Hand-over after the visit: a young company that equips regional hospitals needs a 6 MV radiotherapy linear accelerator with its patient couch. They want six a year. The first must reach patients early, and hospital technicians will service it.

**Treatment**
- Beam from any direction round the patient; a full turn within 70 s.
- Source 1,000 mm from the isocentre. Open field 400 x 400 mm there; its corners may be rounded.
- Field shaped to the tumour in strips of 10 mm or finer, over at least 300 mm, and turned to any angle.
- All rotation axes meet within 1 mm of the isocentre.
- Leakage outside the beam at most 0.1 % of it. IEC 60601-2-1 applies.
- At least 280 mm free between head and isocentre. Isocentre no higher than 1,500 mm, so that staff can reach the patient.

**Couch**
- Patients up to 200 kg.
- Top surface from 720 mm or lower up to at least 1,400 mm.
- Travel at least 200 mm to each side, and 750 mm lengthwise at every height.
- It turns at least 85° each way about the isocentre.
- After a power cut the patient must come down and out.

**Room**
- 3,000 mm clear height.
- Floor recess 1,690 x 4,410 mm, 305 mm deep; space we don't use is filled with screed. It must be walkable afterwards, with no step over 10 mm.
- Whole machine at most 8.5 t.
- Supply 230 V, 16 A, plus plant cooling water. Others supply the control console and the modulator, which sends its pulses by cable.

We are a steel fabrication and machining shop. Our sheet-cutting bed is 1,500 mm wide, and we can't have metal moulds or press dies made for six machines a year.

---

**1. The loads behind the brief**

Four cases size the machine:
- the head hanging far in front of its bearing;
- the arm level, when the beam blocks hang on their drives;
- the couch fully down, when its lift pulls hardest;
- 200 kg lying over the isocentre, 1,032 mm ahead of the pedestal's centre: 1.96 kN x 1.03 m = 2.0 kNm.

**2. A 6 MV source under a 3 m ceiling**

A long horizontal guide would need a bending magnet. Each kilogram 1,000 mm above the axis needs about 1.2 kg of counterweight 850 mm below it, so the magnet counts twice against 8.5 t. I stand a short guide upright over the target. At 2,998 MHz half a wavelength is 50 mm; five and a half copper cells make 275 mm.

The crown lies about 1,330 mm from the gantry axis. An axis 1,350 high clears the finished floor, 6 mm up, by about 14 mm and keeps the patient within reach. That gap is a foot trap, so motion requires a held enable key and a clear sweep.

**3. Carrying the head round the patient**

A closed ring is stiffer, but the 2,450 mm couch top would run into it when turned 85°. I choose a C-arm on one 900 mm slewing ring.

- The arm is welded S235: 40 mm back and head plates, 25 mm cheeks.
- The head, an estimated 1.25 t at 1.54 m, gives 19 kNm. The worst of 36 M20 screws on a 720 circle sees 4 x 19/(36 x 0.72) = 2.9 kN from it.
- Four steel slabs make about 1.6 t of counterweight. Two trim weights shift the balance by 23 Nm per hole. Without the top 15 mm of the front slab, worth 48 Nm, they would sit at one end of their rows; with it they start in the middle, two holes from either end.
- A 750 W servo drives through 450:1 and 105/18 teeth. The rated 2 kNm at 6°/s is 209 W, so the gearing may lose over two thirds. Worm and spring brake hold the arm.

**4. Stopping stray radiation**

Steel rings surround the target, with a tungsten alloy collar inside them. Sideways that is 22.5 cm x 7.85 + 3.25 cm x 18 = 235 g/cm². Tungsten liners and a steel pad narrow the slots for pipes and waveguide. Above the gun the dome leaves room only for a thin tungsten cap, which is the shield's weak spot.

**5. Shaping the field inside a 670 mm collimator**

Two pairs of tungsten jaws set the rectangle. Two banks of 40 leaves, fanned 0.5° apart from the target, set the outline in strips of 8.7 to 9.0 mm.

A leaf that made the whole 206 mm stroke itself would, when open, end 118 + 206 + 28 = 352 mm from the beam; the cover's inside radius is 333. So each bank rides on a carriage: 116 mm of carriage travel plus 90 mm of leaf travel.

- A jaw weighs 14.5 x 22 x 7.8 cm x 18 g = 45 kg; with its yoke and guide blocks it pulls about 450 N when the arm is level. Its spindle gives 500 N, 900 N at peak, and its Tr10x2 thread locks itself.
- A leaf weighs 7 N; its motor gives 20 N.
- The collimator drive gives 150 Nm against an estimated 142 Nm with all blocks to one side. That margin is thin: if ring and seals rub with more than 8 Nm, the control must centre the blocks before turning, or the gearmotor must grow.

**6. Turning the couch about the tumour**

A couch turning on its own column would carry the tumour away. Mine stands on a turntable centred under the isocentre. Pads, beams, deck, ring and spider stack to 10 + 120 + 30 + 95 + 25 = 280 mm of the 305.

It uses the gantry's ring and pinion. Starting an estimated 735 kg at 1.03 m with 0.1 rad/s² takes 78 Nm plus friction; the drive gives 1.5 kNm.

With end switches alone, one failed switch could let the turntable drive the couch into the gantry. So at 95° each way the plate that stiffens the spider meets a steel block with a rubber pad, welded to the base beam. The drive's peak of 3 kNm pushes there with 3,000/0.7 = 4.3 kN, 110 mm above the beam; in a block of 40 x 50 mm that makes 4,300 x 110/16,667 = 28 MPa. The switches are set at 93°.

Welding moves plates, so all ring seats are milled afterwards. The stand is jacked, pushed and shimmed until the axes meet.

**7. A low couch that also rises**

For 720 to 1,400 mm a telescopic column would have 401 mm closed height and 680 mm stroke. With a third of each tube overlapping it needs three moving tubes, each adding play under a 1 m overhang. I use a double scissor with 700 mm arms in S355.

At the bottom each stage is 114 mm high and 691 mm long. Lifting 5.5 kN then takes 2 x 5.5 x 691/114 = 67 kN of screw pull. The thrust bearing holds over 240 kN. With a 10 mm lead and 80:1, the motor needs 67,000 x 0.01/(2π x 80) = 1.3 Nm before losses; 750 W at 3,000 rpm gives 2.4 Nm, so gearbox and screw may lose at most 44 %. A worm can come close to that when running, but loses more when starting, which then draws on the servo's short-time peak. This has to be worked out with the gearbox maker's starting efficiency, and the loaded start from the bottom must be tested; if it falls short, the lift needs a larger servo.

Inner arms are forked, which puts the 30 mm pins in double shear, except the stubs at the sliding ends. The lower ones take 33 kN 19 mm from their seat: 33,000 x 19/2,651 = 237 MPa, so the pins are tempered 42CrMo4.

**8. Overhang and power cuts**

The long slide's blocks stand 201 mm apart. From the patient alone, over the isocentre, each front block carries 1.96 x 1,161/201/2 = 5.7 kN and each rear one is pulled up by 4.7 kN. With the chest at the isocentre the top can still go 630 mm further; even with the whole weight at the chest, that becomes 8.7 and 7.8 kN. Size 20 blocks hold over 25 kN at rest. The lateral slide runs on roller guides.

Each slide drive gives 400 N; starting patient and couch, under 735 kg, at 0.3 m/s² takes at most 220 N plus friction. Without power, brakes and spring-closed clutches lock the top. A battery supply then runs the lift, and held keys open the clutches so staff draw the top out by hand.

**9. Leads that turn with the machine**

Water can't pass a simple slip ring, so hoses and cables twist along the gantry axis, through 300 mm bores in the plates on both sides of its ring. Only power and data enter the collimator, through a six-way slip ring. Couch cables run through the pit, up the turntable axis and along the scissor.

Two stop loops cut the power to drives and brakes, so that the brakes close. Two dose channels stop the beam separately.

**Making, at six a year**
- Frames: cut plate and sawn tube, welded, then milled only at seats.
- Folded panels: laser and brake. The 1,610 mm floor disc exceeds the cutting bed, so it is halved.
- Large covers: ABS V0, vacuum-formed over simple tools; this asks for draft and round edges, and seams between covers.
- Guide cells and beam housing: turned. Pinions hobbed and racks milled, in C45; the angle sensors' pinions in acetal.
- Bought: rings, rails, gearmotors, ball screw, magnetron, gun, tungsten parts, leaf drives, couch top.

**Assembly and service**
1. Weld, level and grout the base; fit turntable and floor, then stand.
2. Hang the arm; add counterweight, beam line, shield and microwave parts.
3. Lift in the collimator in units built on the bench; lay the arm's leads, balance it and fit its covers.
4. Build scissor and slides.
5. Lay the remaining cables; close couch and stand.

Doors open both sides of the stand. The gantry gearbox comes out backwards with its pinion on; the turntable's comes up through a floor hatch.

**Check**
- Any direction, 70 s: met; ±185°, 60 s a turn. The 14 mm over the floor must be checked on site.
- Source distance and open field: met; 1,000 mm and 400 x 400, corners cut by the round primary cone.
- Strips, shaped width, angle: met; 9.0 mm at worst, 353 mm, ±180°. Turning with all blocks to one side: to be tested.
- Axes within 1 mm: not shown; the sag of arm and ring under the head has to be worked out, then to be tested.
- Leakage 0.1 %: missed above the gun, an estimated 0.3 %. 29 mm of tungsten cut the rays tenfold, so before release the gun cap needs 29 x log 6 = 23 mm more, for 0.05 % on that estimate, with dome, gantry axis and counterweight to match; then measure on the first machine.
- IEC 60601-2-1: to be tested.
- Free space: met; 328 mm under the pull loop.
- Isocentre height: met; 1,350 mm.
- Patient 200 kg: drives and bearings sized for it; the strength of scissor arms and slide frames has still to be worked out; load test to come.
- Couch height: met; 650 to 1,600 mm.
- Couch travel: met; ±250 mm, and 840 mm lengthwise at the lowest heights, 1,000 above.
- Couch turn: met; ±93°, with hard stops at 95°.
- Power cut: provided for; to be tested loaded.
- Height: met; about 2,680 mm.
- Recess and step: met; 6 mm. Floor plates under foot: to be tested.
- Mass: met; the pieces add up to about 7.4 t, against the 6,750 kg that is usual for such a machine. Weigh the first.
- Supply: met; backup supply with all it feeds 10 A, cooler 2.5 A and heaters 0.6 A make 13.1 A of 16 A. The plant water's flow and temperature must be asked of each hospital.
- First machine early: not shown; gun cap and gantry stop must be drawn first, and delivery times of the bought parts asked for.

One more need is missed: the gantry has end switches but no hard stop. If a switch fails, it can tear its hoses and high-voltage leads. It needs a mechanical end stop before release, and a trailing one, as it turns 370°. What has to be worked out is a rocker on the stand that a peg on the arm tips over from either side, strong enough for the drive's peak of 4 kNm and the arm's momentum. The model still lacks this stop, and it still has the thin gun cap with the dome, gantry axis and counterweight that suit it.

design.py (build123d, millimetres) builds the pieces and their assembly, and ends with product, the parts list, where each made piece names the folder of its shop programs. Its other words: bodies: what moves as one, the first standing still; joins: how the copies of a body hold; joints: a tree, each at 0 in the pose drawn; stops: copies that meet at the end of a range; loops: pins that close a linkage; couples: gears, screws, belts and cables; order: each copy with the way it comes from, and how far; show: about six seconds of the product at work; stands: false if it is held, hung or bolted down; mounted: what a wall, door or bench holds; slings: cloth or cord fast to two bodies; carries: the load of its use; yearly: how many are made in a year; spec: the ratings, loads, sizes and flows of such a product; drives: what moves each axis; tools: tool points with their payload; harnesses: wires and cables with their ends, holds and runs, cut to length. Part 1 of 8:

FILE: design.py
"""A 6 MV radiotherapy linear accelerator: stand, gantry, collimator, and a scissor couch on a floor turntable."""

from collections import namedtuple
from contextlib import contextmanager
from functools import cache
from math import acos, atan2, ceil, copysign, cos, degrees, floor, hypot, pi, radians, sin, sqrt, tan

from build123d import *


X, Y, Z = Vector(1, 0, 0), Vector(0, 1, 0), Vector(0, 0, 1)
CUT = Mode.SUBTRACT
SIDES = (1, -1)

# Main sizes. They count from the room's floor under the isocentre; +y points to the stand. The assembly stands on the pit's floor.
ISO = 1350  # isocentre and gantry axis: the dome swings just clear of the floor
DATUM = 1300  # middle of the screen, from which the gantry's heights (h) count
AXIS_H = ISO - DATUM
TARGET_H = AXIS_H + 1000
FAR = 1300  # beyond any cover
GANTRY_BACK = 1540
PIT = 305
PANEL, BEND_R = 2, 3  # all folded covers

# Metric screws: ISO 261 pitches, ISO 273 holes, heads of ISO 4762, ISO 7380 and ISO 10642, nuts of ISO 4032, washers of ISO 7089
PITCH = {3: 0.5, 4: 0.7, 5: 0.8, 6: 1, 8: 1.25, 10: 1.5, 12: 1.75, 16: 2, 20: 2.5, 24: 3}
CLEAR = {3: 3.4, 4: 4.5, 5: 5.5, 6: 6.6, 8: 9, 10: 11, 12: 13.5, 16: 17.5, 20: 22, 24: 25}
CAP_HEAD = {3: 5.5, 4: 7, 5: 8.5, 6: 10, 8: 13, 10: 16, 12: 18, 16: 24, 20: 30}
BUTTON_HEAD = {4: 7.6, 5: 9.5, 6: 10.5}
SUNK_HEAD = 2.24
HEXAGON = {16: (24, 10, 14.8), 24: (36, 15, 21.5)}  # across flats, bolt head, nut
WASHER = {5: (5.3, 10, 1), 6: (6.4, 12, 1.6), 12: (13, 24, 2.5), 16: (17, 30, 3), 24: (25, 44, 4)}
KEYS = {14: (5, 9.3), 25: (8, 15.8), 35: (10, 20.8)}  # DIN 6885 by shaft: width, and the hub keyway's floor from the axis
BACKLASH, HOB_CORNER = 0.06, 0.02  # in modules, on each wheel

# Main slewing ring of gantry and turntable: fixed outer ring, inner ring with inner teeth
MAIN_OD, MAIN_RACE, MAIN_H, MAIN_STEP = 900, 785, 100, 10
MAIN_OUTER_BOLTS, MAIN_INNER_BOLTS = (850, 36), (720, 36)
MAIN_MODULE, MAIN_TEETH, MAIN_PINION, MAIN_BACKLASH = 6, 105, 18, 0.02  # 0.24 mm of play, 0.04 degrees
MAIN_CENTRES = MAIN_MODULE * (MAIN_TEETH - MAIN_PINION) / 2
SEAT_T, SEAT_BORE = 30, 300
REGISTER, REGISTER_PLAY = 2.5, 0.1  # each ring is centred in a recess that is milled once the frame is welded and stress-relieved
MAIN_GAP, SEAT_FLOOR, SEAT_INSIDE = MAIN_H - 2 * REGISTER, SEAT_T - REGISTER, (770, 610)  # SEAT_INSIDE: under the outer and the inner ring
CLAMP_HOLES = (560, 4)  # by them a plate is held for milling
DRIVE_ANGLE, SENSOR_ANGLE = 180, 60
SENSOR_D, SENSOR_FLANGE, SENSOR_HOLES, SENSOR_L, SENSOR_SHAFT, SENSOR_PILOT = 58, 72, 29, 80, 12, 36

# Worm gearboxes with servo motor, brake and encoder: the output points along +z from the mounting face, the motor along +x
Gearbox = namedtuple("Gearbox", "half centres depth motor stator brake encoder screw pilot shaft shoulder reach tapped sensed clutch waist", defaults=(0, False, False, None))
GANTRY_BOX = Gearbox(85, 75, 110, 80, 110, 45, 35, 12, 124, 35, 42, 117)  # comes out with its pinion on
TURNTABLE_BOX = GANTRY_BOX._replace(stator=80, tapped=24)  # screwed on from above, inside the ring
LIFT_BOX = Gearbox(54, 63, 80, 80, 110, 45, 35, 8, 60, 25, 0, 0, sensed=True)  # hollow output
COLLIMATOR_BOX = Gearbox(32, 30, 50, 44, 60, 25, 22, 5, 48, 14, 46, 80, sensed=True)
LATERAL_BOX = COLLIMATOR_BOX._replace(shoulder=37, reach=65, clutch=True, waist=(10, 13, 25))  # without power the slides are locked; the top floats only while a keypad's float and enable keys are held
LONG_BOX = LATERAL_BOX._replace(shoulder=10, reach=38, waist=None)
PILOT_H, SOCKET_H, OUTPUT_ENCODER_H = 3, 12, 5

# Pinions
Pinion = namedtuple("Pinion", "module teeth face hub hub_l bore screw backlash", defaults=[BACKLASH])
DRIVE_PINION = Pinion(MAIN_MODULE, MAIN_PINION, 55, 70, 20, 35, 8, MAIN_BACKLASH)
SENSOR_PINION = Pinion(MAIN_MODULE, MAIN_PINION, 15, 34, 14, SENSOR_SHAFT, 5, MAIN_BACKLASH)
COLLIMATOR_PINION = Pinion(3, 40, 20, 34, 14, 14, 5)
SLIDE_PINION = Pinion(2, 20, 16, 30, 12, 14, 5)

# Profile rails: size 20 in the couch, miniature size 15 in the collimator
Guide = namedtuple("Guide", "rail_w rail_h grip pitch screw width height length gap across along thread")
BIG_GUIDE = Guide(20, 17.5, 9, 60, 5, 44, 30, 77.5, 4.6, 16, 18, 6)
ROLLER_GUIDE = Guide(20, 20, 11.5, 30, 5, 44, 30, 86, 4.6, 16, 18, 6)  # on rollers: 47 kN and 480 N m static, against 4 kN and 133 N m from a patient on the edge
SMALL_GUIDE = Guide(15, 10, 5.5, 40, 3, 32, 16, 59, 4, 12.5, 12.5, 5.5)
RAIL_SEAT, SEAT_CORNER = 1, 9  # rails and blocks lie in seats that are milled after welding
LIFT_CLAMPS, FRAME_CLAMPS = [(140, -1450), (140, -930)], [(140, -1370), (140, -240)]  # holes by which those plates are held
STOP_BLOCK, BUFFER = (30, 20, 20), (30, 10, 5)

# Wiring
TIE_MOUNT, TIE_BAR, MAST = (28, 5), (10, 110), (8, 58, 60, 16)  # mast: rod, height, reach, bend
TIE_SADDLE_SCREWS = [(9, 9), (-9, -9)]  # on the gantry, hoses and high-voltage leads are tied to screwed saddles
EARTH_BOSS = (20, 24)
BUS_NETS = ["+24V", "GND", "+24M", "GND", "CANH", "CANL"]
# Behind the branch fuses: the slip ring's lead, the thin drops, and the servo drives
RING_NETS, DROP_NETS, DRIVE_NETS = ([logic, "GND", motors, *BUS_NETS[3:]] for logic, motors in (("+24R", "+24N"), ("+24B", "+24M"), ("+24S", "+24T")))
TRAY_NETS = ["TRAY", "GND"]

# Sockets of the interlock board. Both stop loops, A and B, pass each station in turn; so do the two beam loops, which the modulator feeds
STATIONS = ("stand", "skirt", "keypads", "gantry ends", "turntable ends", "console")
LOOP_NETS = {station: [f"STOP_{loop}{k + back}" for loop in "AB" for back in (0, 1)] for k, station in enumerate(STATIONS)}
RELAY_NETS = ["+24S", "GND", *LOOP_NETS["stand"][::2], *LOOP_NETS["console"][1::2], "RESET2", "COIL", "BEAM_A0", "BEAM_A1", "BEAM_B0", "BEAM_B1"]
CONTACTOR_NETS, COOLER_NETS = ["COIL", "GND", "RESET0", "RESET1"], ["BEAM_A1", "BEAM_A2"]
DOSE_NETS = ["+24D", "GND", "DOSE_P", "DOSE_N", "BEAM_A2", "BEAM_A3", "BEAM_B1", "BEAM_B2"]
MICROWAVE_NETS, TRIP_NETS = ["BEAM_A3", "BEAM_A5"], ["BEAM_A4", "BEAM_A5"]  # the gas pressure switch joins A3 to A4
OVERRIDE_NETS = [LOOP_NETS[station][k] for k, station in enumerate(("gantry ends", "turntable ends") * 2)] + ["BEAM_B2", "BEAM_B3"]
CONSOLE_NETS = [*LOOP_NETS["console"], "RESET1", "RESET2", "BEAM_A0", "BEAM_A5", "BEAM_B0", "BEAM_B3", "DOSE_P", "DOSE_N", "GND", "CANH", "CANL"]
NODE_NETS = ["+24S", "GND", "CANH", "CANL"]

# Free length of each lead from one hold to the next
FREE_LENGTHS = {
    "Left side earth": [295, 365],
    "Gantry bundle": [260, 470, 530, 770, 520, 570, 965, 220, 465, 215, 1200, 590, 370, 515, 560, 450, 540, 450, 705, 360, 295, 250, 210, 520, 355, 335, 250, 130],
    "Guide hose": [390], "Heater lead": [185], "Gas hose": [245, 370], "Probe forward": [130], "Probe reflected": [160], "Reflected power trip": [330], "Heater control": [125],
    "Tuner lead": [250, 250], "Magnetron hose": [280], "Cathode lead": [137], "Gun lead": [430, 540, 220], "Collimator motor": [255, 350, 170], "Screen lead": [265, 545, 540],
    "Head leads": [365, 275, 310, 655, 425, 285, 330, 320, 225, 340, 305, 260], "Leaf carriage A": [160], "Lower jaw A": [250], "Leaf bank A": [285], "Upper jaw A": [330],
    "Slip ring A": [225, 445], "Leaf carriage B": [160], "Lower jaw B": [250], "Leaf bank B": [285], "Upper jaw B": [330], "Slip ring B": [225, 445], "Tray switch": [270],
    "Couch bundle": [420, 430, 980, 245, 215, 235, 870, 310, 365, 695, 555, 555, 455, 385, 405, 450, 845, 230, 340, 325, 560, 355, 420, 455, 250, 470, 675, 350, 345, 500, 180, 190],
    "Lateral motor": [205, 165], "Long motor": [160, 100], "Keypad lead": [85, 175, 85, 765, 405, 290], "Keypad link": [380, 290], "Keypad stop 1": [105], "Keypad stop 2": [105],
    "Gantry motor": [410, 910, 610], "Gantry sensor": [250, 365, 850, 435, 310], "Drive bus 1": [220, 260], "Drive bus 2": [165], "Drive bus 3": [165], "Contactor coil": [320],
    "Safety relay lead": [445], "Supply lead": [295], "Right side earth": [295, 365], "Mains": [455, 435, 100, 90, 85, 135, 145, 135, 130, 135, 130, 145, 160, 175, 160, 175],
    "Drive mains 1": [225], "Drive mains 2": [225], "Drive mains 3": [155, 140], "Cooler lead": [235, 920], "Cooler guard": [225, 475], "Backup input": [235, 1115, 230],
    "Backup output": [150, 1060, 120], "Earth strap": [305], "Stand stop": [295], "Override lead": [245], "Console lead": [280, 300], "Water plant in": [555],
    "Water plant out": [690],
}

# Base frame in the pit
FOOT_PAD, FOOT_YS = (200, 120, 10), (-800, 1100, 2560)
JACK_D, JACK_L, PAD_JACK = 16, 40, (75, 38)  # the frame is levelled on its jacking screws, then grouted
BASE_BEAM, BEAM_X, BEAM_Y = (100, 120, 8), 425, (-900, 2760)
CROSS_BEAM, CROSS_YS, OUTRIGGER_L = (80, 60, 4), (-425, 425, 1490, 2700), 340
BEAM_TOP = FOOT_PAD[2] + BASE_BEAM[1] - PIT
DECK, DECK_TOP = 920, BEAM_TOP + SEAT_T
STAND_FOOT, STAND_FOOT_Y, STAND_FOOT_T = (240, 850), 2170, 25
STAND_BOLTS = [(80, -370), (80, 0), (80, 370)]
STAND_HOLE, STAND_JACKS, STAND_SHIM = 30, [(-80, -280), (-80, 280)], (240, 100, 2)  # the stand is jacked, pushed and shimmed until its axis meets the turntable's
STAND_PAD, PUSH_LUG, PUSH_YS = (256, 850), (20, 50, 65), (-200, 330)
HATCH, HATCH_SLOTS, HATCH_WAY = (-200, 150, -140, 160, 30), (46, 18), (-105, -270, -5)  # drive and sensor slide along their slots, and come up through deck and spider
CURB_R, CURB_HALF, CURB_T, CURB_POST = (810, 900), 838, 10, 736
POST_D = 30
CABLE_TRAY, SENSOR_PASS = (2 * BEAM_X, 600, 3), 130  # under the beams: the slack of the couch's bundle glides on it
BEARER_YS, BEARER_L = (900, 1195, CROSS_YS[2], 1590), 2 * BEAM_X + BASE_BEAM[0]  # they carry the floor over the bay; one lies under its seam

# Floor
FLOOR_T, FLOOR_HALF, FLOOR_Y = 6, 845, (-1490, 1490, 2920)
DISC_R, LID_R, SCALE_R = 805, 460, (808, 835)
SCALE_SCREW_R, SCALE_SCREWS = 824, (15, 45, 75)
FLOOR_SCREW_R, FLOOR_SCREWS = 872, (24, 66)
FLOOR_POSTS = [(760, 1470), (700, 1510), (760, 2700)]
FINGER_SLOT = ((-40, 640), (40, 640), 24)

# Turntable
SPIDER_T, SPIDER_HUB, SPIDER_R, SPIDER_HALF, SPOKE_W, SPOKES = 25, 800, 785, 715, 60, range(-30, 211, 30)
DOUBLER_R, DOUBLER_T, DOUBLER_ANGLE = 460, 40, 45  # under the couch
SPIDER_TOP = DECK_TOP + MAIN_GAP + SPIDER_T
LID_POST_RS, DISC_POST_RS, ARM_POSTS, ARM_PROPS = (430, 225), (500, 755), [(150, -500)], [(380, -650), (140, -405), (215, -235)]
RISER, RISER_T, RISER_AT = (130, 160), 40, (120, -670)
RISER_BOLTS = [(30, 55), (30, -55), (-35, 55), (-35, 0)]
SPIDER_BORE, TONGUE_R = 590, 200
TURNTABLE_TRAVEL, TURNTABLE_STOP, TURNTABLE_STOP_R = [-95, 95], (40, 50, 120), 700  # at each end an edge of the doubler meets a block on the base

# Stand
STAND_HALF, STAND_Y, STAND_H, STAND_LOW = 580, (1720, 2620), 2150, 12
STAND_FACE, STAND_PLATE_HALF = GANTRY_BACK + MAIN_GAP, 465
STAND_SIDE_T, STAND_SOLE = 20, DECK_TOP + STAND_SHIM[2] + STAND_FOOT_T
STAND_OUT, STAND_IN = BEAM_X + STAND_SIDE_T / 2, BEAM_X - STAND_SIDE_T / 2
STAND_WINDOW_Y, STAND_WINDOWS = (1880, 2500), [(150, 800), (900, 1550), (1650, 2050)]
STAND_TIE, STAND_TIES = (60, 60, 6), [(1950, 100), (2450, 100), (2560, ISO + 17), (2560, 2090)]
CLEAT, CLEAT_ZS, CLEAT_HOLE = (70, 50, 8), (200, 1100, 2000), 50
REAR_HALF, REAR_SCREW_ZS, ROOF_SCREW_YS = 453, (100, 750, 1400, 2060), (1800, 2550)
VENTS = [(x, z + 25 * k) for x in (-240, 0, 240) for z in (300, 1800) for k in range(6)]
DOOR_Y, DOOR_Z, DOOR_GAP, DOOR_DEPTH = (1850, 2570), (60, 1945), 4, 20
DOOR_STOP_Y, DOOR_STOP_ZS = 1868, (720, 1700)
HINGE_D, HINGE_L, HINGE_ZS = 12, 80, (200, 1800)
FOOT_SCREW_Z = 55  # in each edge of the stand plate a screw closes the thread for the transport guard
LATCH_Y, LATCH_Z, LATCH_HOLE, LATCH_PLATE = 1960, 1185, 22, (34, 170, 8)

# Electrics behind the right door, cooling between the stand's sides
GEAR_PLATE, GEAR_PLATE_T = (1820, 2555, 850, 1650), 5
GEAR_PLATE_SCREWS = [(y, z) for y in (1840, 2535) for z in (880, 1620)]
Module = namedtuple("Module", "width height depth")
BREAKER, CONTACTOR, POWER_SUPPLY, SERVO_DRIVE = Module(72, 85, 70), Module(45, 78, 86), Module(60, 125, 112), Module(55, 160, 112)
TERMINAL_BLOCK, TERMINALS_AT = Module(170, 50, 50), (2150, 1130)
SAFETY_RELAY, SAFETY_RELAY_Y = Module(24, 100, 112), 2242
BACKUP, BACKUP_AT, BACKUP_SCREWS = (440, 680, 86), (2120, 1225), (170, 375)  # behind the left door
MODULE_Z, BREAKER_Y, CONTACTOR_Y, SUPPLY_Y, SERVO_YS = 1400, 2460, 2300, 2385, (2180, 2060, 1940)
BOARD, BOARD_R, BOARD_T, BOARD_HOLES, BOARD_LIFT = (160, 80), 3, 1.6, [(x, y) for x in (-74, 0, 74) for y in (-34, 34)], 10
INTERLOCK_AT, MODULE_FOOT = (2400, 1080), 4
INLET_X = 520
MAINS_INLET, CONSOLE_INLET, STAND_STOP, PULSE_INLET, WATER_INLETS = (25, 500), (20, 650), (22, 1300), (30, 1500), [(20, 400), (20, 500)]  # thread, height
OVERRIDE_SWITCH = (22, 1200)
COOLER, TIE_SCREWS = (560, 560, 4), (-250, 250)
COOLER_PORTS = {"out": (-150, -150, 190), "back": (-150, 60, 330), "plant in": (-200, 200, 330), "plant out": (-100, 200, 330), "power": (-60, -210, 150), "guard": (180, 150, 435)}

# Gantry frame and counterweight
BACK_T, BACK_LOW, CHEEK_X, CHEEK_T = 40, -1150, 395, 25
BACK_FRONT, CHEEK_FRONT = GANTRY_BACK - BACK_T, 1290
CHEEK = [(BACK_FRONT, -1120), (CHEEK_FRONT, -1120, 20), (CHEEK_FRONT, 260, 300), (1090, 540, 500), (760, 745, 500), (20, 800, 10), (20, 900, 20), (330, 1080, 200), (BACK_FRONT, 955)]
HEAD_PLATE_H, HEAD_PLATE_T, HEAD_PLATE_BACK, HEAD_BORE, SERVICE_SLOT = 816, 40, 480, 180, 130
HEAD_TOP = HEAD_PLATE_H + HEAD_PLATE_T
ARM_DECK_H, RIB_T, RIB_HS = 828, 15, (-420, 455)
BRIDGE, BRIDGE_H = (30, 30, 380), AXIS_H - 17
SLAB_T, SLAB, FRONT_SLAB, SLAB_RODS = 100, (385, -1150, -455), (358, -1150, -525), [(270, -1050), (270, -630)]  # half width, bottom, top
TRIM_WEIGHT, TRIM_Y, TRIM_SCREW_HS, TRIM_RUN = (140, 550, 50), 1410, (-880, -680), 40
TRIM_HOLES, TRIM_SET = range(-2, 3), 0  # the row of holes at each screw, and the setting that balances the gantry

# Beam line
HOUSING_FLANGE, HOUSING_D, BEAM_BORE, FILTER_T, CONE_ANGLE = (240, 20), 160, 98, 6, 14
LAYER_D, LAYER_T = 110, 29  # three layers of tungsten alloy pass 0.1 % at 6 MV; the upper one centres the target flange
TARGET_T, TARGET_WEB, TARGET_WATER, WATER_PLUG = 24, 14, (8, 17), 10  # water way: bore, distance from the beam
CELL_D, CELL_L, CELLS, COUPLER_CELL = 100, 50, 5, 2  # 2998 MHz; 6 MeV take 1.8 MW in the walls
# Bores for the pi mode. Without its web holes a guide cell rings at 3022 MHz, the end cell at 3010, the coupler at 3042 and the buncher at 3026;
# the holes take 25, 13, 25 and 29 MHz off, and the coupler's slot 20 more. That leaves each within 2 MHz under 2998, and its four dents raise it by up to 3
CAVITY_D, END_CAVITY_D, COUPLER_D, BUNCHER_D, ANODE = 72.7, 74.7, 72.15, 71.4, (10, 6)
IRIS_D, IRIS_T, IRIS_BORE, NOSE, IRIS_HOLES = 80, 4, 8, (12, 22, 5), (16, 28)  # nose: tip, root, height; coupled through the webs, not by side cavities
COUPLING_POCKET, COUPLING_SLOT = (56, 26, 7, 40), (30, 14)  # the pocket's floor counts from the axis; coupling factor 1.4
TUNING_HOLE, TUNING_ANGLES = (10, 1.5), (0, 180, 240, 300)  # across, wall under its tip
GUN_COLLAR, GUN = (92, 80, 4), (44, 26, 18)  # gun: across, high, height of its lead
HOUSING_FOOT, HOUSING_TOP, GUN_H = HEAD_TOP - REGISTER, TARGET_H - TARGET_T, TARGET_H + (CELLS + 0.5) * CELL_L
FILTER_H = TARGET_H - TARGET_WEB - 3 * LAYER_T - FILTER_T
HOUSING_BOLTS, CHAMBER_BOLTS, TARGET_SCREW_R, TARGET_SCREWS = (210, 4), (124, 4), 70, (0, 180, 235, 305, 30, 150)
CELL_SPIGOT = (88, 2)
CHAMBER, CHAMBER_WINDOW, CHAMBER_FEET = (140, 24), 108, (14, 2)
LAMP_Y = 143  # from the mirror, which lies as far under the target: the light falls as the beam does
MIRROR_H, LIGHT_PORT, LAMP_SCREW = TARGET_H - LAMP_Y, 50, (32, 100)
MIRROR_T, MIRROR_ENDS, MIRROR_OPENING, MIRROR_RIM, MIRROR_FOOT, MIRROR_SCREW = 1, ((0, -22), (0, 3)), 72, 6, (13, -86), (7, -79)
WAVEGUIDE, FEED_END, FEED_Z = (80, 42, 4), 325, (CELL_L - IRIS_T) / 2  # WR284, heavy wall for vacuum
FEED_H = TARGET_H + COUPLER_CELL * CELL_L + FEED_Z
FEED_FLANGE, FEED_HOLES, GASKET = (114.3, 76.2, 10), [(48.6, 14.7), (32.5, 29.6), (0, 29.6)], (86, 48, 3, 2)  # CPR284; gasket: outside, width, depth of its groove
GROUND_OFF = 0.3  # from the sealing face
COOLING_PIPE, PIPE_AT, PIPE_BEND, PIPE_SPLAY, PIPE_SOCKET = (10, 1), (48, 20), 20, 4, 3  # one runs down each side of the guide, in a groove in every cell
PIPE_TOP, PIPE_OUT, PIPE_REACH = 279, 98, 330  # from the target
PUMP_STUB, PUMP_Y, PINCH_TUBE = (20, 16, 12), 272, (12, 1, 60, 10)  # stub: outside, bore, length; tube: outside, wall, length, cold weld

SHIELDS = {"Lower shield": (680, 250, 80), "Middle shield": (620, 170, 100), "Feed shield": (470, 110, 60), "Upper shield": (470, 110, 80), "Neck shield": (240, 110, 60)}
SHIELD_STACK = ["Lower shield", "Middle shield", "Middle shield", "Feed shield", "Upper shield", "Neck shield"]
SHIELD_RODS, FEED_SLOT, PIPE_SLOT = (380, 4), 148, 46
FEED_PAD, FEED_PAD_Y, FEED_PAD_SCREWS = (80, 150, 12), 162, [(0, -50), (0, 50)]  # fills the feed slot under the waveguide
# Tungsten alloy makes up for the steel that the slots take away: a collar round the target, and a liner round each pipe
COLLAR_PLAY, COLLAR_GRIP, LINER_PLAY, LINER_SLIT, LINER_SCREW = 1, 70, 1.5, 15, (63.5, 31)
GUN_CAP, GUN_CAP_SCREWS, GUN_CAP_GRIP = (170, 12, 35), [(60, -35), (19, 72), LINER_SCREW], 6  # across, height at the rim and in the middle
GUN_CAP_RIB, GUN_CHANNEL = (24, 27), 14  # over the channel for the gun's lead: width, height at the rim

# Microwave parts on the arm
CIRCULATOR_Y, UNIT_L, UNIT_DROP, UNIT_H = 595, 200, 60, 1072
MAGNETRON_Y = CIRCULATOR_Y + UNIT_L
RF_BRIDGE, RF_BRIDGE_T, RF_FEET = (110, 165, 400), 6, (85, 70)  # half width of top and of feet, length
TRANSFORMER, TRANSFORMER_Y, BUSHING = (300, 260, 240), 1210, (40, 60, 26)
HEATER_SUPPLY, HEATER_AT = Module(110, 200, 90), (-290, 980)
FREQUENCY_CONTROL, FREQUENCY_CONTROL_AT = Module(90, 160, 40), (700, 915)  # on the bridge's left wall: y, height
CIRCULATOR_TAPS, TAP_BOSS = {"gas": (60, 10), "forward": (82, -10), "reflected": (-60, -10)}, (12, 10)
GAS_SET, GAS_SET_AT, GAS_SET_SCREWS, GAS_BLOCK = (70, 290, 4), (-345, 1205), [(0, -133), (0, 133)], (28, -115, -55, 62)  # block: half width, front, back, height
SCREEN_CASE, SCREEN_BARS, SCREEN_BAR = (620, 360), (0, -330), (880, 150, 6)
VESA, BAR_SCREW = 100, 18

# Collimator
COLLIMATOR_R, COLLIMATOR_LOW, COLLIMATOR_LIP, COLLIMATOR_OPENING, SPUN_R = 335, 439, (347, 565), 340, 5
ACCESSORY_R, ACCESSORY_T, WINDOW, TRAY_RAIL, TRAY_RAIL_X = 310, 15, 246, (36, 24, 400), 165
PULL_LOOP, PULL_LOOP_AT = (4, 22, 22), (-210, 190)  # wire, radius, leg
PILOT_LENS, PILOT_LENS_H = (14, 2, 8), 454  # across, proud, stem
TRAY_L, TRAY_GROOVE = 340, (14.5, 7, 8)  # a tray is centred between the grooves' blind ends and the latch; groove: middle, width, depth
TRAY_BOLT, TRAY_LATCH_L, TRAY_LATCH_SCREW, TRAY_SOCKET, TRAY_LEAD_HOLE = (6, 8), 26, (14, 4), 15, 12  # bolt: across, stroke

# Inside the collimator
ROLLER_BORE, ROLLER_RACE, ROLLER_H, ROLLER_STEP, COLLIMATOR_TEETH = 360, 450, 50, 5, 186
ROLLER_INNER_BOLTS, ROLLER_OUTER_BOLTS = (400, 16), (500, 16)
SLIP_RING, SLIP_STATOR_BOLTS, SLIP_ROTOR_BOLTS, SLIP_LEAD = (240, 300, 350), (328, 4), (268, 4), (128, -42)
ROOF_DECK_T, ROOF_BORE, MID_DECK_H, DECK_T, DECK_R = 12, 150, 631, 10, 326
ROOF_DECK_H, FACE_PLATE_H = HEAD_PLATE_H + REGISTER - ROLLER_H - ROOF_DECK_T, COLLIMATOR_LOW + PANEL
DOWEL, ROOF_DOWELS = (8, 24), (500, 2, 0)
PILLAR_D, PILLAR_AT, BOARD_Y, DECK_PASS = 30, (130, 270), 262, (205, -205)
FACE_SCREWS = (560, 6)
JAW, JAW_FACE_R, JAW_GAP, JAW_SCREW = (145, 220, 78), 300, 1, 70  # tungsten alloy: it passes 0.2 % at 6 MV, and its back stays outside the primary cone at full overtravel
JAW_OPEN = {"upper jaw": 80, "lower jaw": 98, "leaf carriage": 118}  # face from the beam for a field of 400
JAW_TRAVEL = [-100, 16]
JAW_RAIL_Y, JAW_RAIL_L, JAW_BLOCKS = 135, 520, (50, 110)  # two blocks in line on each rail take the couple of the spindle, which pushes at one side
YOKE_T, YOKE_TIP, YOKE_BACK, YOKE_HALF, WING_T = 25, 30, 15, 155, 25
YOKE_RELIEF = (16, 10)  # the inside corners are relieved for the square edges of a leaf bank
SPINDLE_Y, SPINDLE_D, SPINDLE_LEAD, SPINDLE_Z = 186, 10, 2, SMALL_GUIDE.height + YOKE_T / 2
NUT_D, NUT_FLANGE, NUT_SCREW = 16, (32, 22, 5), 12
BRACKET_T, BRACKET_BASE, BRACKET_W, BRACKET_H, BRACKET_POST, MOTOR_SCREW, JAW_MOTOR = 10, 8, 56, 45, 16, 22, (32, 100)
BRACKET_GAP = JAW_TRAVEL[1] - JAW_TRAVEL[0] + WING_T + NUT_FLANGE[2]
BRACKET_SCREWS = [(25, 18), (105, 18), (65, -18)]
LEAVES, LEAF_ANGLE, LEAF_L, LEAF_Z = 40, 0.5, 133, (10, 70)  # the leaves fan out from the target
LEAF_TRAVEL = [-90, 0]  # 160 at the isocentre; with its carriage a leaf goes from 210 open to 157 past the centre line
LEAF_STEP, LEAF_PLAY, LEAF_LUG = 0.6, 0.1, (4, 2, 5)  # lug: length, width, height
LEAF_GROOVE, GROOVE_LIFT = 3, 0.6  # half-round; its axis lies so far off the leaf's shoulder
BANK_HALF, BANK_H, BANK_CHEEK_T, LEAF_GUIDE_T = 116, 86, 10, 28
LEAF_GUIDE_BACK, MOTOR_PLATE_T = LEAF_L + LEAF_TRAVEL[0] - LEAF_LUG[0], JAW[0] - LEAF_L
BANK_CHEEK_Y, BANK_SCREW_ZS = BANK_HALF - BANK_CHEEK_T / 2, (9, 78)
LEAF_MOTOR, LEAF_MOTOR_NOSE, LEAF_MOTOR_PLUG, LEAF_MOTOR_ZS = (8, 30), (6, 8), (4, 4), (50, 62)  # each: across, long; the motors stand in two rows
LEAF_SPINDLE, LEAF_NUT, LEAF_BORE = (2, 100), (3.2, 8), 2.4  # the spindle runs through the nut into a bore of the leaf
LEAF_DRIVER_T, LEAF_DRIVER_FRONT, LEAF_DRIVER_LOW, LEAF_DRIVER_SCREWS = 12, 42, 44, (75, 100)
LEAF_FOCUS = TARGET_H - FACE_PLATE_H - DECK_T

# Gantry covers
WALL = 4
HEAD_R = 540
SEAM_H, LOW_SEAM_H, SEAM_GAP = 835, -432, 10
CROSS_SEAM_Y, CROSS_GAP = 597, 6
CREASE_R = 24
TRIM = 30  # formed beyond each rim and cut away
# Dome and hood are one skin, from the nose to the tail. A row is an arch: the y and height of its centre, its tilt from level, and its radius along each ray from foot to crown
ROOF_RAYS = (0, 8, 16, 26, 38, 52, 70, 90)
ROOF_ROWS = [
    (0, 715, 0, (541, 541, 541, 541, 541, 541, 541, 541)),
    (15, 720, 15, (542, 545, 548, 553, 558, 564, 569, 570)),
    (28, 730, 30, (542, 547, 554, 563, 575, 589, 596, 596)),
    (40, 745, 45, (543, 548, 556, 569, 587, 609, 617, 616)),
    (55, 758, 60, (543, 547, 555, 571, 595, 620, 621, 619)),
    (75, 770, 75, (543, 545, 551, 565, 591, 619, 617, 613)),
    (125, 780, 85, (543, 544, 549, 560, 582, 605, 603, 601)),
    (220, 785, 90, (543, 543, 548, 558, 578, 591, 578, 573)),
    (370, 785, 90, (543, 543, 548, 558, 575, 576, 553, 545)),
    (560, 785, 90, (543, 543, 548, 558, 566, 550, 517, 508)),
    (760, 785, 90, (543, 543, 548, 556, 552, 517, 477, 468)),
    (960, 785, 90, (543, 543, 547, 551, 529, 478, 436, 427)),
    (1170, 785, 90, (543, 543, 546, 539, 494, 433, 394, 384)),
    (1380, 785, 90, (543, 543, 542, 516, 448, 388, 352, 342)),
    (1590, 785, 90, (543, 542, 531, 476, 398, 343, 309, 300)),
]
TAIL_R = 40
DRAFT = 3
RING_R, RING_LOW, RING_HIGH, RING_BORE = 390, 568, 635, 684
SOFFIT_H, THROAT_R, FRONT_Y, FRONT_HALF = 718, 150, 1210, 454
ARCH = [((500, 730), (490, 835)), ((600, 716), (620, 830)), ((700, 686), (760, 822)), ((805, 636), (910, 796)), ((915, 563), (1070, 730)),
        ((1020, 475), (1225, 626)), ((1110, 380), (1355, 490)), ((1180, 280), (1442, 340)), ((1210, 180), (1478, 180))]  # (y, height) on the front face and on the bevel's outer edge
(BEVEL_Y, ARCH_FOOT), BEVEL_X = ARCH[-1][1], HEAD_R - PANEL - 0.6
SCREEN_W, SCREEN_H, SCREEN_R = 598, 336, 6  # 27 inch, 16:9
BELLY_Y, BELLY_HALF, BELLY_SHOULDER, BELLY_LOW = 1050, 368, -535, -1216
BELLY_CHINE, BELLY_BILGE = (440, -1194), (600, -1010)
BELLY_FLANK = (HEAD_R - 3, BEVEL_Y), (HEAD_R + 4, GANTRY_BACK + 2 * TRIM)
NAME_PANEL, NAME_PANEL_H = (480, 142, 3), -705
SIDE_ARC, SIDE_BLEND, SIDE_FRONT, SIDE_TIP = ((650, -50), 898), 500, 1484, 880  # the arched seam: centre and radius, its blend into the upright, and where it ends
TRIM_W, BOND = 16, 0.1

# What holds the covers
ROOF_POSTS = {"Dome front post": (300, 380), "Dome rear post": (320, 550), "Hood front post": (340, 720), "Hood rear post": (345, 1400)}
ROOF_POST_D, HANGERS, HANGER_D = 30, (724, 6), 16
ARCH_BLOCK, ARCH_BLOCK_X = (18, 40), 427
COVER_SCREW_X, SIDE_COVER_SCREWS, WING_SCREWS = 408, (-380, -210, 310, 545, 780), (-500, -780, -1060)
BELLY_BLOCK, BELLY_BLOCK_X, BELLY_BLOCK_HS = (10, 30, 40), 526, WING_SCREWS[::2]  # from its screw inward, deep, high
SIDE_FLANGE, SIDE_CLEAT_SCREW = 85, (CHEEK_X + CHEEK_T + CLEAT_HOLE, 1000, SEAM_H - SEAM_GAP / 2)  # under the hood

# Couch, as it stands with its top 935 above the floor
PEDESTAL, PEDESTAL_Y = (596, 916), -1032
SKIRT_Z, BELLOWS_TOP, CAP_SEAM, CAP_TOP = (20, 113), 630, 673, 717
FOLD_DEPTH, FOLDS = 30, [13.5] * 16 + [30] * 10
END_SCREWS, SIDE_SCREWS, SCREW_ROW = (-260, -130, 130, 260), (-400, -270, -135, 0, 135, 270, 400), 11
CAP_END_SCREWS = (*END_SCREWS, -8, 8)
HOUSING, HOUSING_Y, HOUSING_Z = (480, 776), -998, (722, 822)
FRAME_HALF, FRAME_Y, FRAME_TOP = 240, (-1410, -100), 895
TOP_HALF, TOP_Y, TOP_T, TOP_BEVEL, TOP_CORNER = 265, (-1450, 1000), 40, 24, 30
INDEX_PITCH, INDEX_X = 140, 245  # standard couch indexing
SIDE_RAIL, SIDE_RAIL_Y, SIDE_RAIL_Z, SIDE_RAIL_OUT, SIDE_RAIL_POSTS = (10, 30), (-1360, -440), 872, 35, (-1330, -940, -550)
FRAME_SCREWS = [(y, 880) for y in (-1375, -1030)] + [(-1375 + 186 * k, 848) for k in range(5)]  # they close the frame's accessory threads
GRIP, GRIP_AT = (16, 26, 54), (-72, 768)  # across, length, reach; along the housing, height
KEYPAD_Y, KEYPAD_L, KEYPAD_SECTION = -260, 290, [(0, 0), (60, 0, 6), (90, 22, 4), (24, 56, 4), (0, 56)]
LIFT_TRAVEL, LATERAL_TRAVEL, LONG_TRAVEL = [-285, 665], [-250, 250], [-820, 180]
TREATING = {"lift": 315, "long": -450}  # a patient's chest at the isocentre

# Scissor lift
SOLE_T, SOLE_RIB, SOLE_RIB_AT, LIFT_STOP, LIFT_STOP_X = 25, (10, 60, 690), (284, -937), (30, 40, 20), 50
SOLE_TOP = SPIDER_TOP + RISER_T + SOLE_T
PLATFORM_T, PLATFORM_LOW, RIM_T, RIM_H = 12, 656, 6, 44
PLATFORM_TOP = PLATFORM_LOW + PLATFORM_T
INSIDE = (PEDESTAL[0] - 2 * PANEL, PEDESTAL[1] - 2 * PANEL)
ARM_L, ARM_W, ARM_T, OUTER_T, INNER_X, INNER_TIE, OUTER_TIE = 700, 70, 20, 30, 170, (60, 60, 6), (30, 22)
BUSH_D, BUSH_GRIP, BUSH_L, BUSH_FLANGE, END_PLAY = 34, 0.06, 16, (42, 2), 0.1
SHIM_T = 2  # the two packs at a pin are 4 in all; the fitter moves rings from one to the other, which takes up 2 mm of weld pull each way at every eye
ARM_GAP = BUSH_FLANGE[1] + SHIM_T + END_PLAY
OUTER_X = INNER_X + (ARM_T + OUTER_T) / 2 + ARM_GAP
FORK_X = 2 * OUTER_X - INNER_X  # each inner arm has a twin beyond the outer one, so that the pins are in double shear
PIVOT_Y, PIVOT_LOW, PIVOT_HIGH = -660, 94, 607
STAGE_H = (PIVOT_HIGH - PIVOT_LOW) / 2
PIN_D, PIN_L, SLIDER_PIN_L, PIN_HEAD, PIN_PLAY = 30, 84, 113, 40, 0.04
PIN_GROOVE, CLIP_GROOVE, CLIP_T, CLIP_D = INNER_X - FORK_X - ARM_T, 1.6, 1.5, 28.6  # DIN 471
LIFT_RAIL_X, LIFT_RAIL_Y, LIFT_RAIL_L = 100, -1195, 410
CROSSHEAD_T, CROSSHEAD_WING, CROSSHEAD_BOSS, SLIDER_H = 60, 25, (62, 45), 40
CROSSHEAD_END, SLIDER_END, CROSSHEAD_SEAT, SLIDER_SEAT = INNER_X + ARM_T / 2, INNER_X - ARM_T / 2 - ARM_GAP, 47, 28
BALL_SCREW_D, BALL_LEAD, BALL_SCREW_L, BALL_NUT_D, BALL_FLANGE = 40, 10, 590, 63, (93, 70, 14)
THRUST_Y, THRUST_T, THRUST_BOLTS, GEARBOX_GAP = -845, 40, (88, 12), 68
THRUST_BEARING, THRUST_WASHERS, SHAFT_NUT = (30, 105, 18), (68, 23, 66), (52, 22)  # rollers, over 240 kN static; washers: across, reach into the plate, length in all
SHAFT_END, SHAFT_KEY_L = 58, 50
SOLE_CABLE_HOLE = (-50, 10, -690, -602, 10)
COUCH_STOP = (22, 70)  # 22 mm hole of IEC 60947-5-1, height

# Lateral and long slides
WEB_YS, WEB_T, WEB_HALF, SADDLE, RAIL_PAIR, LATERAL_RAIL_L = (-1240, -700), 10, 220, (70, 130, 10), 34, 590
WEB_SCREWS = (-185, -120, 0, 120, 185)
SADDLE_LOW = PLATFORM_TOP - RAIL_SEAT + ROLLER_GUIDE.height
CARRIAGE_LOW, CARRIAGE_T, CARRIAGE_RIB = 785, 12, (10, 60)
CARRIAGE_TOP = CARRIAGE_LOW + CARRIAGE_T
FRAME_LOW, FRAME_T, FRAME_TUBE = CARRIAGE_TOP + BIG_GUIDE.height - 2 * RAIL_SEAT, 10, (40, 60, 6)
LONG_RAIL_X, LONG_RAIL_L, LONG_BLOCK_YS = 210, 1280, (-1161, -960)  # tube, rail, block and carriage rib lie one over the other
LATERAL_PINION_Y, LONG_PINION = -1336, (40, -1075)
RAIL_CAP = (20, 20, 5)  # white end caps of rails and rack, which shut their notches with the top at home
LONG_RAIL_FOOT = HOUSING_Y - HOUSING[1] // 2 + RAIL_CAP[2]
LONG_RAIL_Y = LONG_RAIL_FOOT + LONG_RAIL_L // 2
RACK, RACK_HOLE, LATERAL_RACK, RACK_SCREW_PITCH = 20, -11, (-270, 270), 160
LONG_RACK = (LONG_RAIL_FOOT - LONG_PINION[1], LONG_RAIL_FOOT + LONG_RAIL_L - LONG_PINION[1])  # as long as the rails
SLEEVE_D, SLEEVE_Z, KEYPAD_BACK = 20, FRAME_TOP - 38, 5
CHANNEL, CHANNEL_XS = (23, 803.5), (-LONG_RAIL_X, LONG_PINION[0] + SLIDE_PINION.module * (SLIDE_PINION.teeth / 2 - 1) + RACK / 2, LONG_RAIL_X)  # for rails and rack: width, floor
DECK_COVERS, DECK_COVER_SCREW_X = {1: (-918, -790), -1: (-1203, -1290)}, 140  # where the frame bares the deck, they fill the housing to its rim; front and rear: inner edge, screws
CAP_SLOT = 11.5  # for the webs and the lateral pinion's shaft: too narrow for a finger
PINION_HOLE, HOLE_COVER = 48, (76, 32)  # the pinion is lowered through the cap
SLOT_LIP, LIP_NOTCH = (580, 34, 1.5), (64, 10)
DOG, DOG_YS, FRAME_SLOT = (20, 30, 40), (-1100, -1030), 32  # the dogs stand in the cable slot, and meet the buffers in its ends
KEYPAD_WALL, KEYPAD_STOP = 3, (32, 24)
TOP_SCREW_YS = (-1350, -950, -550, -160)
CAP_CABLE_Y, DECK_CABLE_Y, FRAME_CABLE_X, PLATFORM_SLOT, COUCH_BOARD_AT = -812, -1060, -50, ((235, -1045), (235, -955), 20), (40, -900)


def at(x=0, y=0, z=0, up=Z, along=None):
    """The place whose own z points up and whose own x points along."""
    return Location(Plane((x, y, z), x_dir=along or (Y if abs(up.X) > 0.99 else X - up * up.X), z_dir=up))


def spots(points, z=0, up=Z, on=Location()):
    """A place at each point (x, y) of the frame on, at height z."""
    return [on * at(x, y, z, up) for x, y in points]


def pairs(*points):
    """Each point and its mirror image across x = 0."""
    return [(side * x, y) for x, y in points for side in SIDES]


def corners(x, y):
    return pairs((x, y), (x, -y))


def polar(radius, angle):
    return (radius * cos(radians(angle)), radius * sin(radians(angle)))


def bolt_circle(d, count, start=None):
    return [polar(d / 2, (180 / count if start is None else start) + 360 * k / count) for k in range(count)]


def rounded(outline, inset=0):
    """A sketch through the corners (x, y) or (x, y, radius), moved inward by inset."""
    if sum(a[0] * b[1] - a[1] * b[0] for a, b in zip(outline, [*outline[1:], outline[0]])) < 0:
        outline = outline[::-1]
    points, radii = [], []
    for before, corner, after in zip([outline[-1], *outline], outline, [*outline[1:], outline[0]]):
        u, v = ((Vector(q[:2]) - Vector(p[:2])).normalized() for p, q in ((before, corner), (corner, after)))
        points.append(Vector(corner[:2]) + Vector(0, 0, 1).cross(u + v) * inset / (1 + u.dot(v)))
        radii.append(corner[2] - inset * copysign(1, u.cross(v).Z) if any(corner[2:]) else 0)
    with BuildSketch() as shape:
        Polygon(*points, align=None)
        for point, radius in zip(points, radii):
            if radius:
                fillet(shape.vertices().sort_by_distance(point)[0], radius)
    return shape.sketch


def span(x0, x1, y0, y1, radius=0):
    """A rectangle from x0 to x1 and from y0 to y1."""
    return rounded([(x0, y0, radius), (x1, y0, radius), (x1, y1, radius), (x0, y1, radius)])


def both_sides(outline):
    """The right half of an outline, followed by its mirror image."""
    return [*outline, *[(-x, *rest) for x, *rest in reversed(outline)]]


def creases(body, skip):
    """The sharp edges of a body, but for those that lie in the planes of skip."""
    found = []
    for edge in body.edges():
        middle = edge @ 0.5
        normals = [face.normal_at(middle) for face in body.faces() if any(edge.is_same(own) for own in face.edges())]
        if len(normals) == 2 and normals[0].get_angle(normals[1]) > 3 and all(abs(plane.to_local_coords(middle).Z) > 0.01 for plane in skip):
            found.append(edge)
    return found


def oblong(length, width, radius=0):
    return span(-length / 2, length / 2, -width / 2, width / 2, radius)


def discs(d, points=((0, 0),), bore=0):
    """A sketch of circles or rings."""
    with BuildSketch() as shape:
        with Locations(*points):
            Circle(d / 2)
            if bore:
                Circle(bore / 2, mode=CUT)
    return shape.sketch


def slot(start, end, width):
    with BuildSketch() as shape:
        SlotCenterPoint((Vector(start) + Vector(end)) / 2, end, width)
    return shape.sketch


def hexagon(across):
    with BuildSketch() as shape:
        RegularPolygon(across / 2, 6, major_radius=False)
    return shape.sketch


def lathe(*outline):
    """Half a section (radius, z), to revolve about z."""
    return Plane.XZ * rounded(outline)


def steps(z, *lengths, bore=0):
    """Half the section of a stepped shaft that starts at z: (diameter, length) in turn."""
    outline = [(bore / 2, z)]
    for d, length in lengths:
        outline += [(d / 2, z), (d / 2, z + length)]
        z += length
    return lathe(*outline, (bore / 2, z))


def tools(section, places):
    """A turned shape at each of the places."""
    with BuildPart() as tool:
        revolve(section)
    return [place * tool.part for place in places]


def bores(d, depth, places):
    """Holes that go in against each place's z."""
    return tools(steps(-depth, (d, depth)), places)


def drilled(d, depth, places):
    """Blind holes that end in the drill's point."""
    return tools(lathe((0, 0), (d / 2, 0), (d / 2, -depth), (0, -depth - 0.3 * d)), places)


def tapped(d, depth, places):
    """Blind threads, with the core drilled three pitches deeper."""
    core, floor = round(d - PITCH[d], 1) / 2, -depth - 3 * PITCH[d]
    return tools(lathe((0, 0), (d / 2, 0), (d / 2, -depth), (core, -depth), (core, floor), (0, floor - 0.6 * core)), places)


def countersunk(d, depth, places):
    rim, hole = SUNK_HEAD * d / 2, CLEAR[d] / 2
    return tools(lathe((0, 0), (rim, 0), (hole, hole - rim), (hole, -depth), (0, -depth)), places)


def folded(line, thickness=PANEL, radius=BEND_R):
    """The section of a bent sheet that lies to the left of a line of points."""
    ways = [(Vector(b) - Vector(a)).normalized() for a, b in zip(line, line[1:])]
    right, left = [], []
    for point, u, v in zip(line, [ways[0], *ways], [*ways, ways[-1]]):
        turn, moved = u.cross(v).Z, Vector(point) + Z.cross(u + v) * thickness / (1 + u.dot(v))
        right.append((*point, (abs(turn) > 0.01) * (radius + thickness * (turn > 0))))
        left.append((moved.X, moved.Y, (abs(turn) > 0.01) * (radius + thickness * (turn < 0))))
    return rounded(right + left[::-1])


def pan(length, width, depth):
    """A sheet with its outer face on z = 0 and four walls folded down, relieved at the corners."""
    relief = PANEL + BEND_R + 1
    with BuildPart() as sheet:
        for plane, across, along in ((Plane.XZ, length, width), (Plane.YZ, width, length)):
            extrude(plane * folded([(across / 2, -depth), (across / 2, 0), (-across / 2, 0), (-across / 2, -depth)]), along / 2 - relief, both=True)
            for x in (across / 2 - PANEL, -across / 2):
                extrude(plane * span(x, x + PANEL, -depth, -relief - 2), along / 2 - PANEL - 0.3, both=True)
    return sheet.part


def gear(module, teeth, thinner=BACKLASH, addendum=1, dedendum=1.25):
    """An involute outline of 20 degrees, with a tooth on +x."""
    pitch_r, pressure = module * teeth / 2, radians(20)
    base, tip, root = pitch_r * cos(pressure), pitch_r + addendum * module, pitch_r - dedendum * module
    pinion = teeth < 50
    start = max(base, root + 0.45 * module * pinion)
    radii = [start + (tip - start) * share for share in (0, 0.1, 0.35, 0.65, 1)]
    halves = [degrees((pi / 2 - thinner) / teeth + tan(pressure) - pressure - tan(acos(base / r)) + acos(base / r)) for r in radii]
    hob_tip = ((pi + thinner) / 2 - 2 * dedendum * tan(pressure) - HOB_CORNER) / teeth
    fillet_points = [(hypot(root, u), degrees(pi / teeth - hob_tip - atan2(u, root) + u / pitch_r)) for u in (0, 2.1 * module)]  # as the hob's corner leaves it
    edges, foot = [], fillet_points[0][1] if pinion else halves[0]
    for middle in (360 * k / teeth for k in range(teeth)):
        for side in SIDES:
            flank = [Vector(polar(r, middle + side * half)) for r, half in zip(radii, halves)]
            edges.append(Edge.make_spline(flank) if pinion else Edge.make_three_point_arc(*flank[::2]))
            if pinion:
                edges.append(Edge.make_three_point_arc(*(polar(r, middle + side * half) for r, half in fillet_points), flank[0]))
        edges.append(Edge.make_three_point_arc(*(polar(tip, middle + k * halves[-1]) for k in (-1, 0, 1))))
        edges.append(Edge.make_three_point_arc(*(polar(root, middle + a) for a in (foot, 180 / teeth, 360 / teeth - foot))))
    face = Face(Wire(edges))
    return face if face.normal_at().Z > 0 else -face


def cap_screw(d, length):
    with BuildPart() as screw:
        revolve(steps(-length, (d, length), (CAP_HEAD[d], d)))
        extrude(Pos(Z=d / 2) * hexagon(0.8 * d), d, mode=CUT)
    return screw.part


def button_screw(d, length):
    rim = BUTTON_HEAD[d] / 2
    with BuildPart() as screw:
        revolve(lathe((0, -length), (d / 2, -length), (d / 2, 0), (rim, 0), (0.9 * rim, 0.22 * d), (0.4 * d, 0.55 * d), (0, 0.55 * d)))
        extrude(Pos(Z=0.2 * d) * hexagon(0.6 * d), d, mode=CUT)
    return screw.part


def sunk_screw(d, length):
    rim = SUNK_HEAD * d / 2
    with BuildPart() as screw:
        revolve(lathe((0, -length), (d / 2, -length), (d / 2, d / 2 - rim), (rim, 0), (0, 0)))
        extrude(hexagon(0.6 * d), -0.4 * d, mode=CUT)
    return screw.part


def set_screw(d, length):
    with BuildPart() as screw:
        revolve(lathe((0, -length), (d / 2 - 0.6, -length), (d / 2, 0.6 - length), (d / 2, 0), (0, 0)))
        extrude(hexagon(d / 2), -0.4 * d, mode=CUT)
    return screw.part


def hex_bolt(d, length):
    with BuildPart() as bolt:
        extrude(hexagon(HEXAGON[d][0]), HEXAGON[d][1])
        extrude(discs(d), -length)
    return bolt.part


def tie_rod(d, length):
    with BuildPart() as rod:
        extrude(discs(d), -length)
    return rod.part


def dowel(d, length):
    with BuildPart() as pin:
        extrude(discs(d), length)
        chamfer(pin.edges().filter_by(GeomType.CIRCLE), 0.8)
    return pin.part


def nut(d):
    with BuildPart() as body:
        extrude(hexagon(HEXAGON[d][0]), HEXAGON[d][2])
        Hole(d / 2)
    return body.part

def washer(d):
    bore, outside, thickness = WASHER[d]
    with BuildPart() as ring:
        extrude(discs(outside, bore=bore), thickness)
    return ring.part


def box_tube(width, height, wall, length):
    """A length of hollow section along z."""
    with BuildPart() as tube:
        extrude(oblong(width, height, 1.5 * wall), length)
        extrude(oblong(width - 2 * wall, height - 2 * wall, wall / 2), length, mode=CUT)
    return tube.part


def post(d, length, thread, ends=2):
    """A round bar along z, tapped at its top or at both ends."""
    with BuildPart() as bar:
        extrude(discs(d), length)
        add(tapped(thread, 2.5 * thread, [at(z=length), at(up=-Z)][:ends]), mode=CUT)
    return bar.part


def make_main_outer_ring():
    height = MAIN_H - MAIN_STEP
    with BuildPart() as ring:
        revolve(steps(0, (MAIN_OD, height), bore=MAIN_RACE + 4))
        revolve(race(MAIN_RACE, MAIN_H, 16.1), mode=CUT)
        extrude(discs(CLEAR[20], bolt_circle(*MAIN_OUTER_BOLTS)), height, mode=CUT)
        add(bores(33, 21, spots(bolt_circle(*MAIN_OUTER_BOLTS), height)), mode=CUT)
        add(tools(steps(-2, (10, 7), (6, 8)), [Rot(Z=90 * k) * at(MAIN_OD / 2, 0, height / 2, X) for k in range(4)]))  # grease nipples
    return ring.part


def race(d, height, size):
    """The section of the rolling elements between two rings."""
    return lathe((d / 2 - size, height / 2), (d / 2, height / 2 - size), (d / 2 + size, height / 2), (d / 2, height / 2 + size))


def make_main_inner_ring():
    with BuildPart() as ring:
        revolve(steps(MAIN_STEP, (MAIN_RACE - 4, MAIN_H - MAIN_STEP)))
        revolve(race(MAIN_RACE, MAIN_H, 16))
        extrude(gear(MAIN_MODULE, MAIN_TEETH, -MAIN_BACKLASH, 1.25, 0.8), MAIN_H, mode=CUT)
        add(bores(20, 35, spots(bolt_circle(*MAIN_INNER_BOLTS), MAIN_H)), mode=CUT)
    return ring.part


def make_main_lip_seal():
    with BuildPart() as seal:
        revolve(lathe((MAIN_RACE / 2 + 10, 0), (MAIN_RACE / 2 + 10, 3), (MAIN_RACE / 2 - 1.9, 6), (MAIN_RACE / 2 - 1.9, 4), (MAIN_RACE / 2 + 2, 0)))
    return seal.part


def ring_station(angle):
    """Where a gearbox or an angle sensor sits behind a main ring's seat, in the ring's frame."""
    return Rot(Z=angle) * Pos(MAIN_CENTRES, 0, -SEAT_FLOOR) * Rot(Z=-90)


def ring_plate(outline, box):
    """A plate that carries a main ring: its recess and the pilot bores of gearbox and sensor are milled in one set-up."""
    drive, sensor = ring_station(DRIVE_ANGLE), ring_station(SENSOR_ANGLE)
    with BuildPart() as plate:
        extrude(Pos(Z=REGISTER) * outline, -SEAT_T)
        extrude(discs(MAIN_OD + REGISTER_PLAY, bore=SEAT_INSIDE[0]), REGISTER, mode=CUT)
        extrude(discs(20, bolt_circle(*MAIN_OUTER_BOLTS)), -SEAT_T, mode=CUT)
        extrude(Pos(Z=REGISTER) * discs(CLEAR[6], bolt_circle(*CLAMP_HOLES)), -SEAT_T, mode=CUT)
        for holes in (drive * discs(box.pilot + REGISTER_PLAY), drive * discs(CLEAR[box.screw] if box.tapped else box.screw, case_holes(box)),
                      sensor * discs(SENSOR_PILOT), sensor * discs(6, corners(SENSOR_HOLES, SENSOR_HOLES))):
            extrude(holes, SEAT_T, mode=CUT)
    return plate.part


def inner_ring_recess():
    return discs(MAIN_RACE - 4 + REGISTER_PLAY, bore=SEAT_INSIDE[1])


def case_holes(box):
    edge = box.screw + 1
    return pairs((box.half - edge, edge - box.half), (box.half - edge, edge if box.tapped else box.centres + box.motor / 2 - edge))


def motor_seat(box):
    """The motor's flange, in the gearbox's frame."""
    return at(box.half, box.centres, -box.depth / 2, X)


def worm_d(box):
    return 0.4 * box.motor


def output_section(box, play):
    """Worm wheel and its two journals."""
    journal, wheel = (box.shaft + 10 + play / 2, 0.35 * box.depth), 2 * box.centres - worm_d(box) - 1
    return steps(-box.depth, (journal[0], journal[1] - play), (wheel + 15 * play, 0.3 * box.depth + 2 * play), (journal[0], journal[1] - play + PILOT_H))


def make_gear_case(box):
    with BuildPart() as case:
        extrude(span(-box.half, box.half, -box.half, box.centres + box.motor / 2, 4), -box.depth)
        extrude(discs(box.pilot), PILOT_H)
        for share in (0.2, 0.4, 0.6, 0.8):  # cooling grooves
            extrude(Plane.YZ * span(-box.half, 4 - box.half, -share * box.depth - 2, 2 - share * box.depth), box.half / 2, both=True, mode=CUT)
        revolve(output_section(box, 0.2), mode=CUT)
        add(bores(worm_d(box) + 0.1, 2 * box.half - 8, [motor_seat(box)]), mode=CUT)
        extrude(discs(box.screw if box.tapped else CLEAR[box.screw], case_holes(box)), -(box.tapped or box.depth), mode=CUT)
    return case.part


def make_gear_output(box):
    width, floor = KEYS[box.shaft]
    with BuildPart() as shaft:
        revolve(output_section(box, 0))
        if box.reach:
            revolve(steps(PILOT_H, (box.shaft + 4, box.shoulder - PILOT_H), (box.shaft - 0.02, box.reach - box.shoulder)))
            chamfer(shaft.edges().sort_by(Axis.Z)[-1], 0.8)
            extrude(Pos(Z=box.shoulder + 2) * span(0, floor - 0.3, 0.01 - width / 2, width / 2 - 0.01), box.reach - box.shoulder - 4)
        else:
            Hole(box.shaft / 2)
            extrude(span(0, floor, -width / 2, width / 2), box.depth, both=True, mode=CUT)
        if box.waist:  # where the shaft passes the cap's slot
            d, start, stop = box.waist
            revolve(lathe((d / 2, start, 3), (box.shaft, start), (box.shaft, stop), (d / 2, stop, 3)), mode=CUT)
    return shaft.part
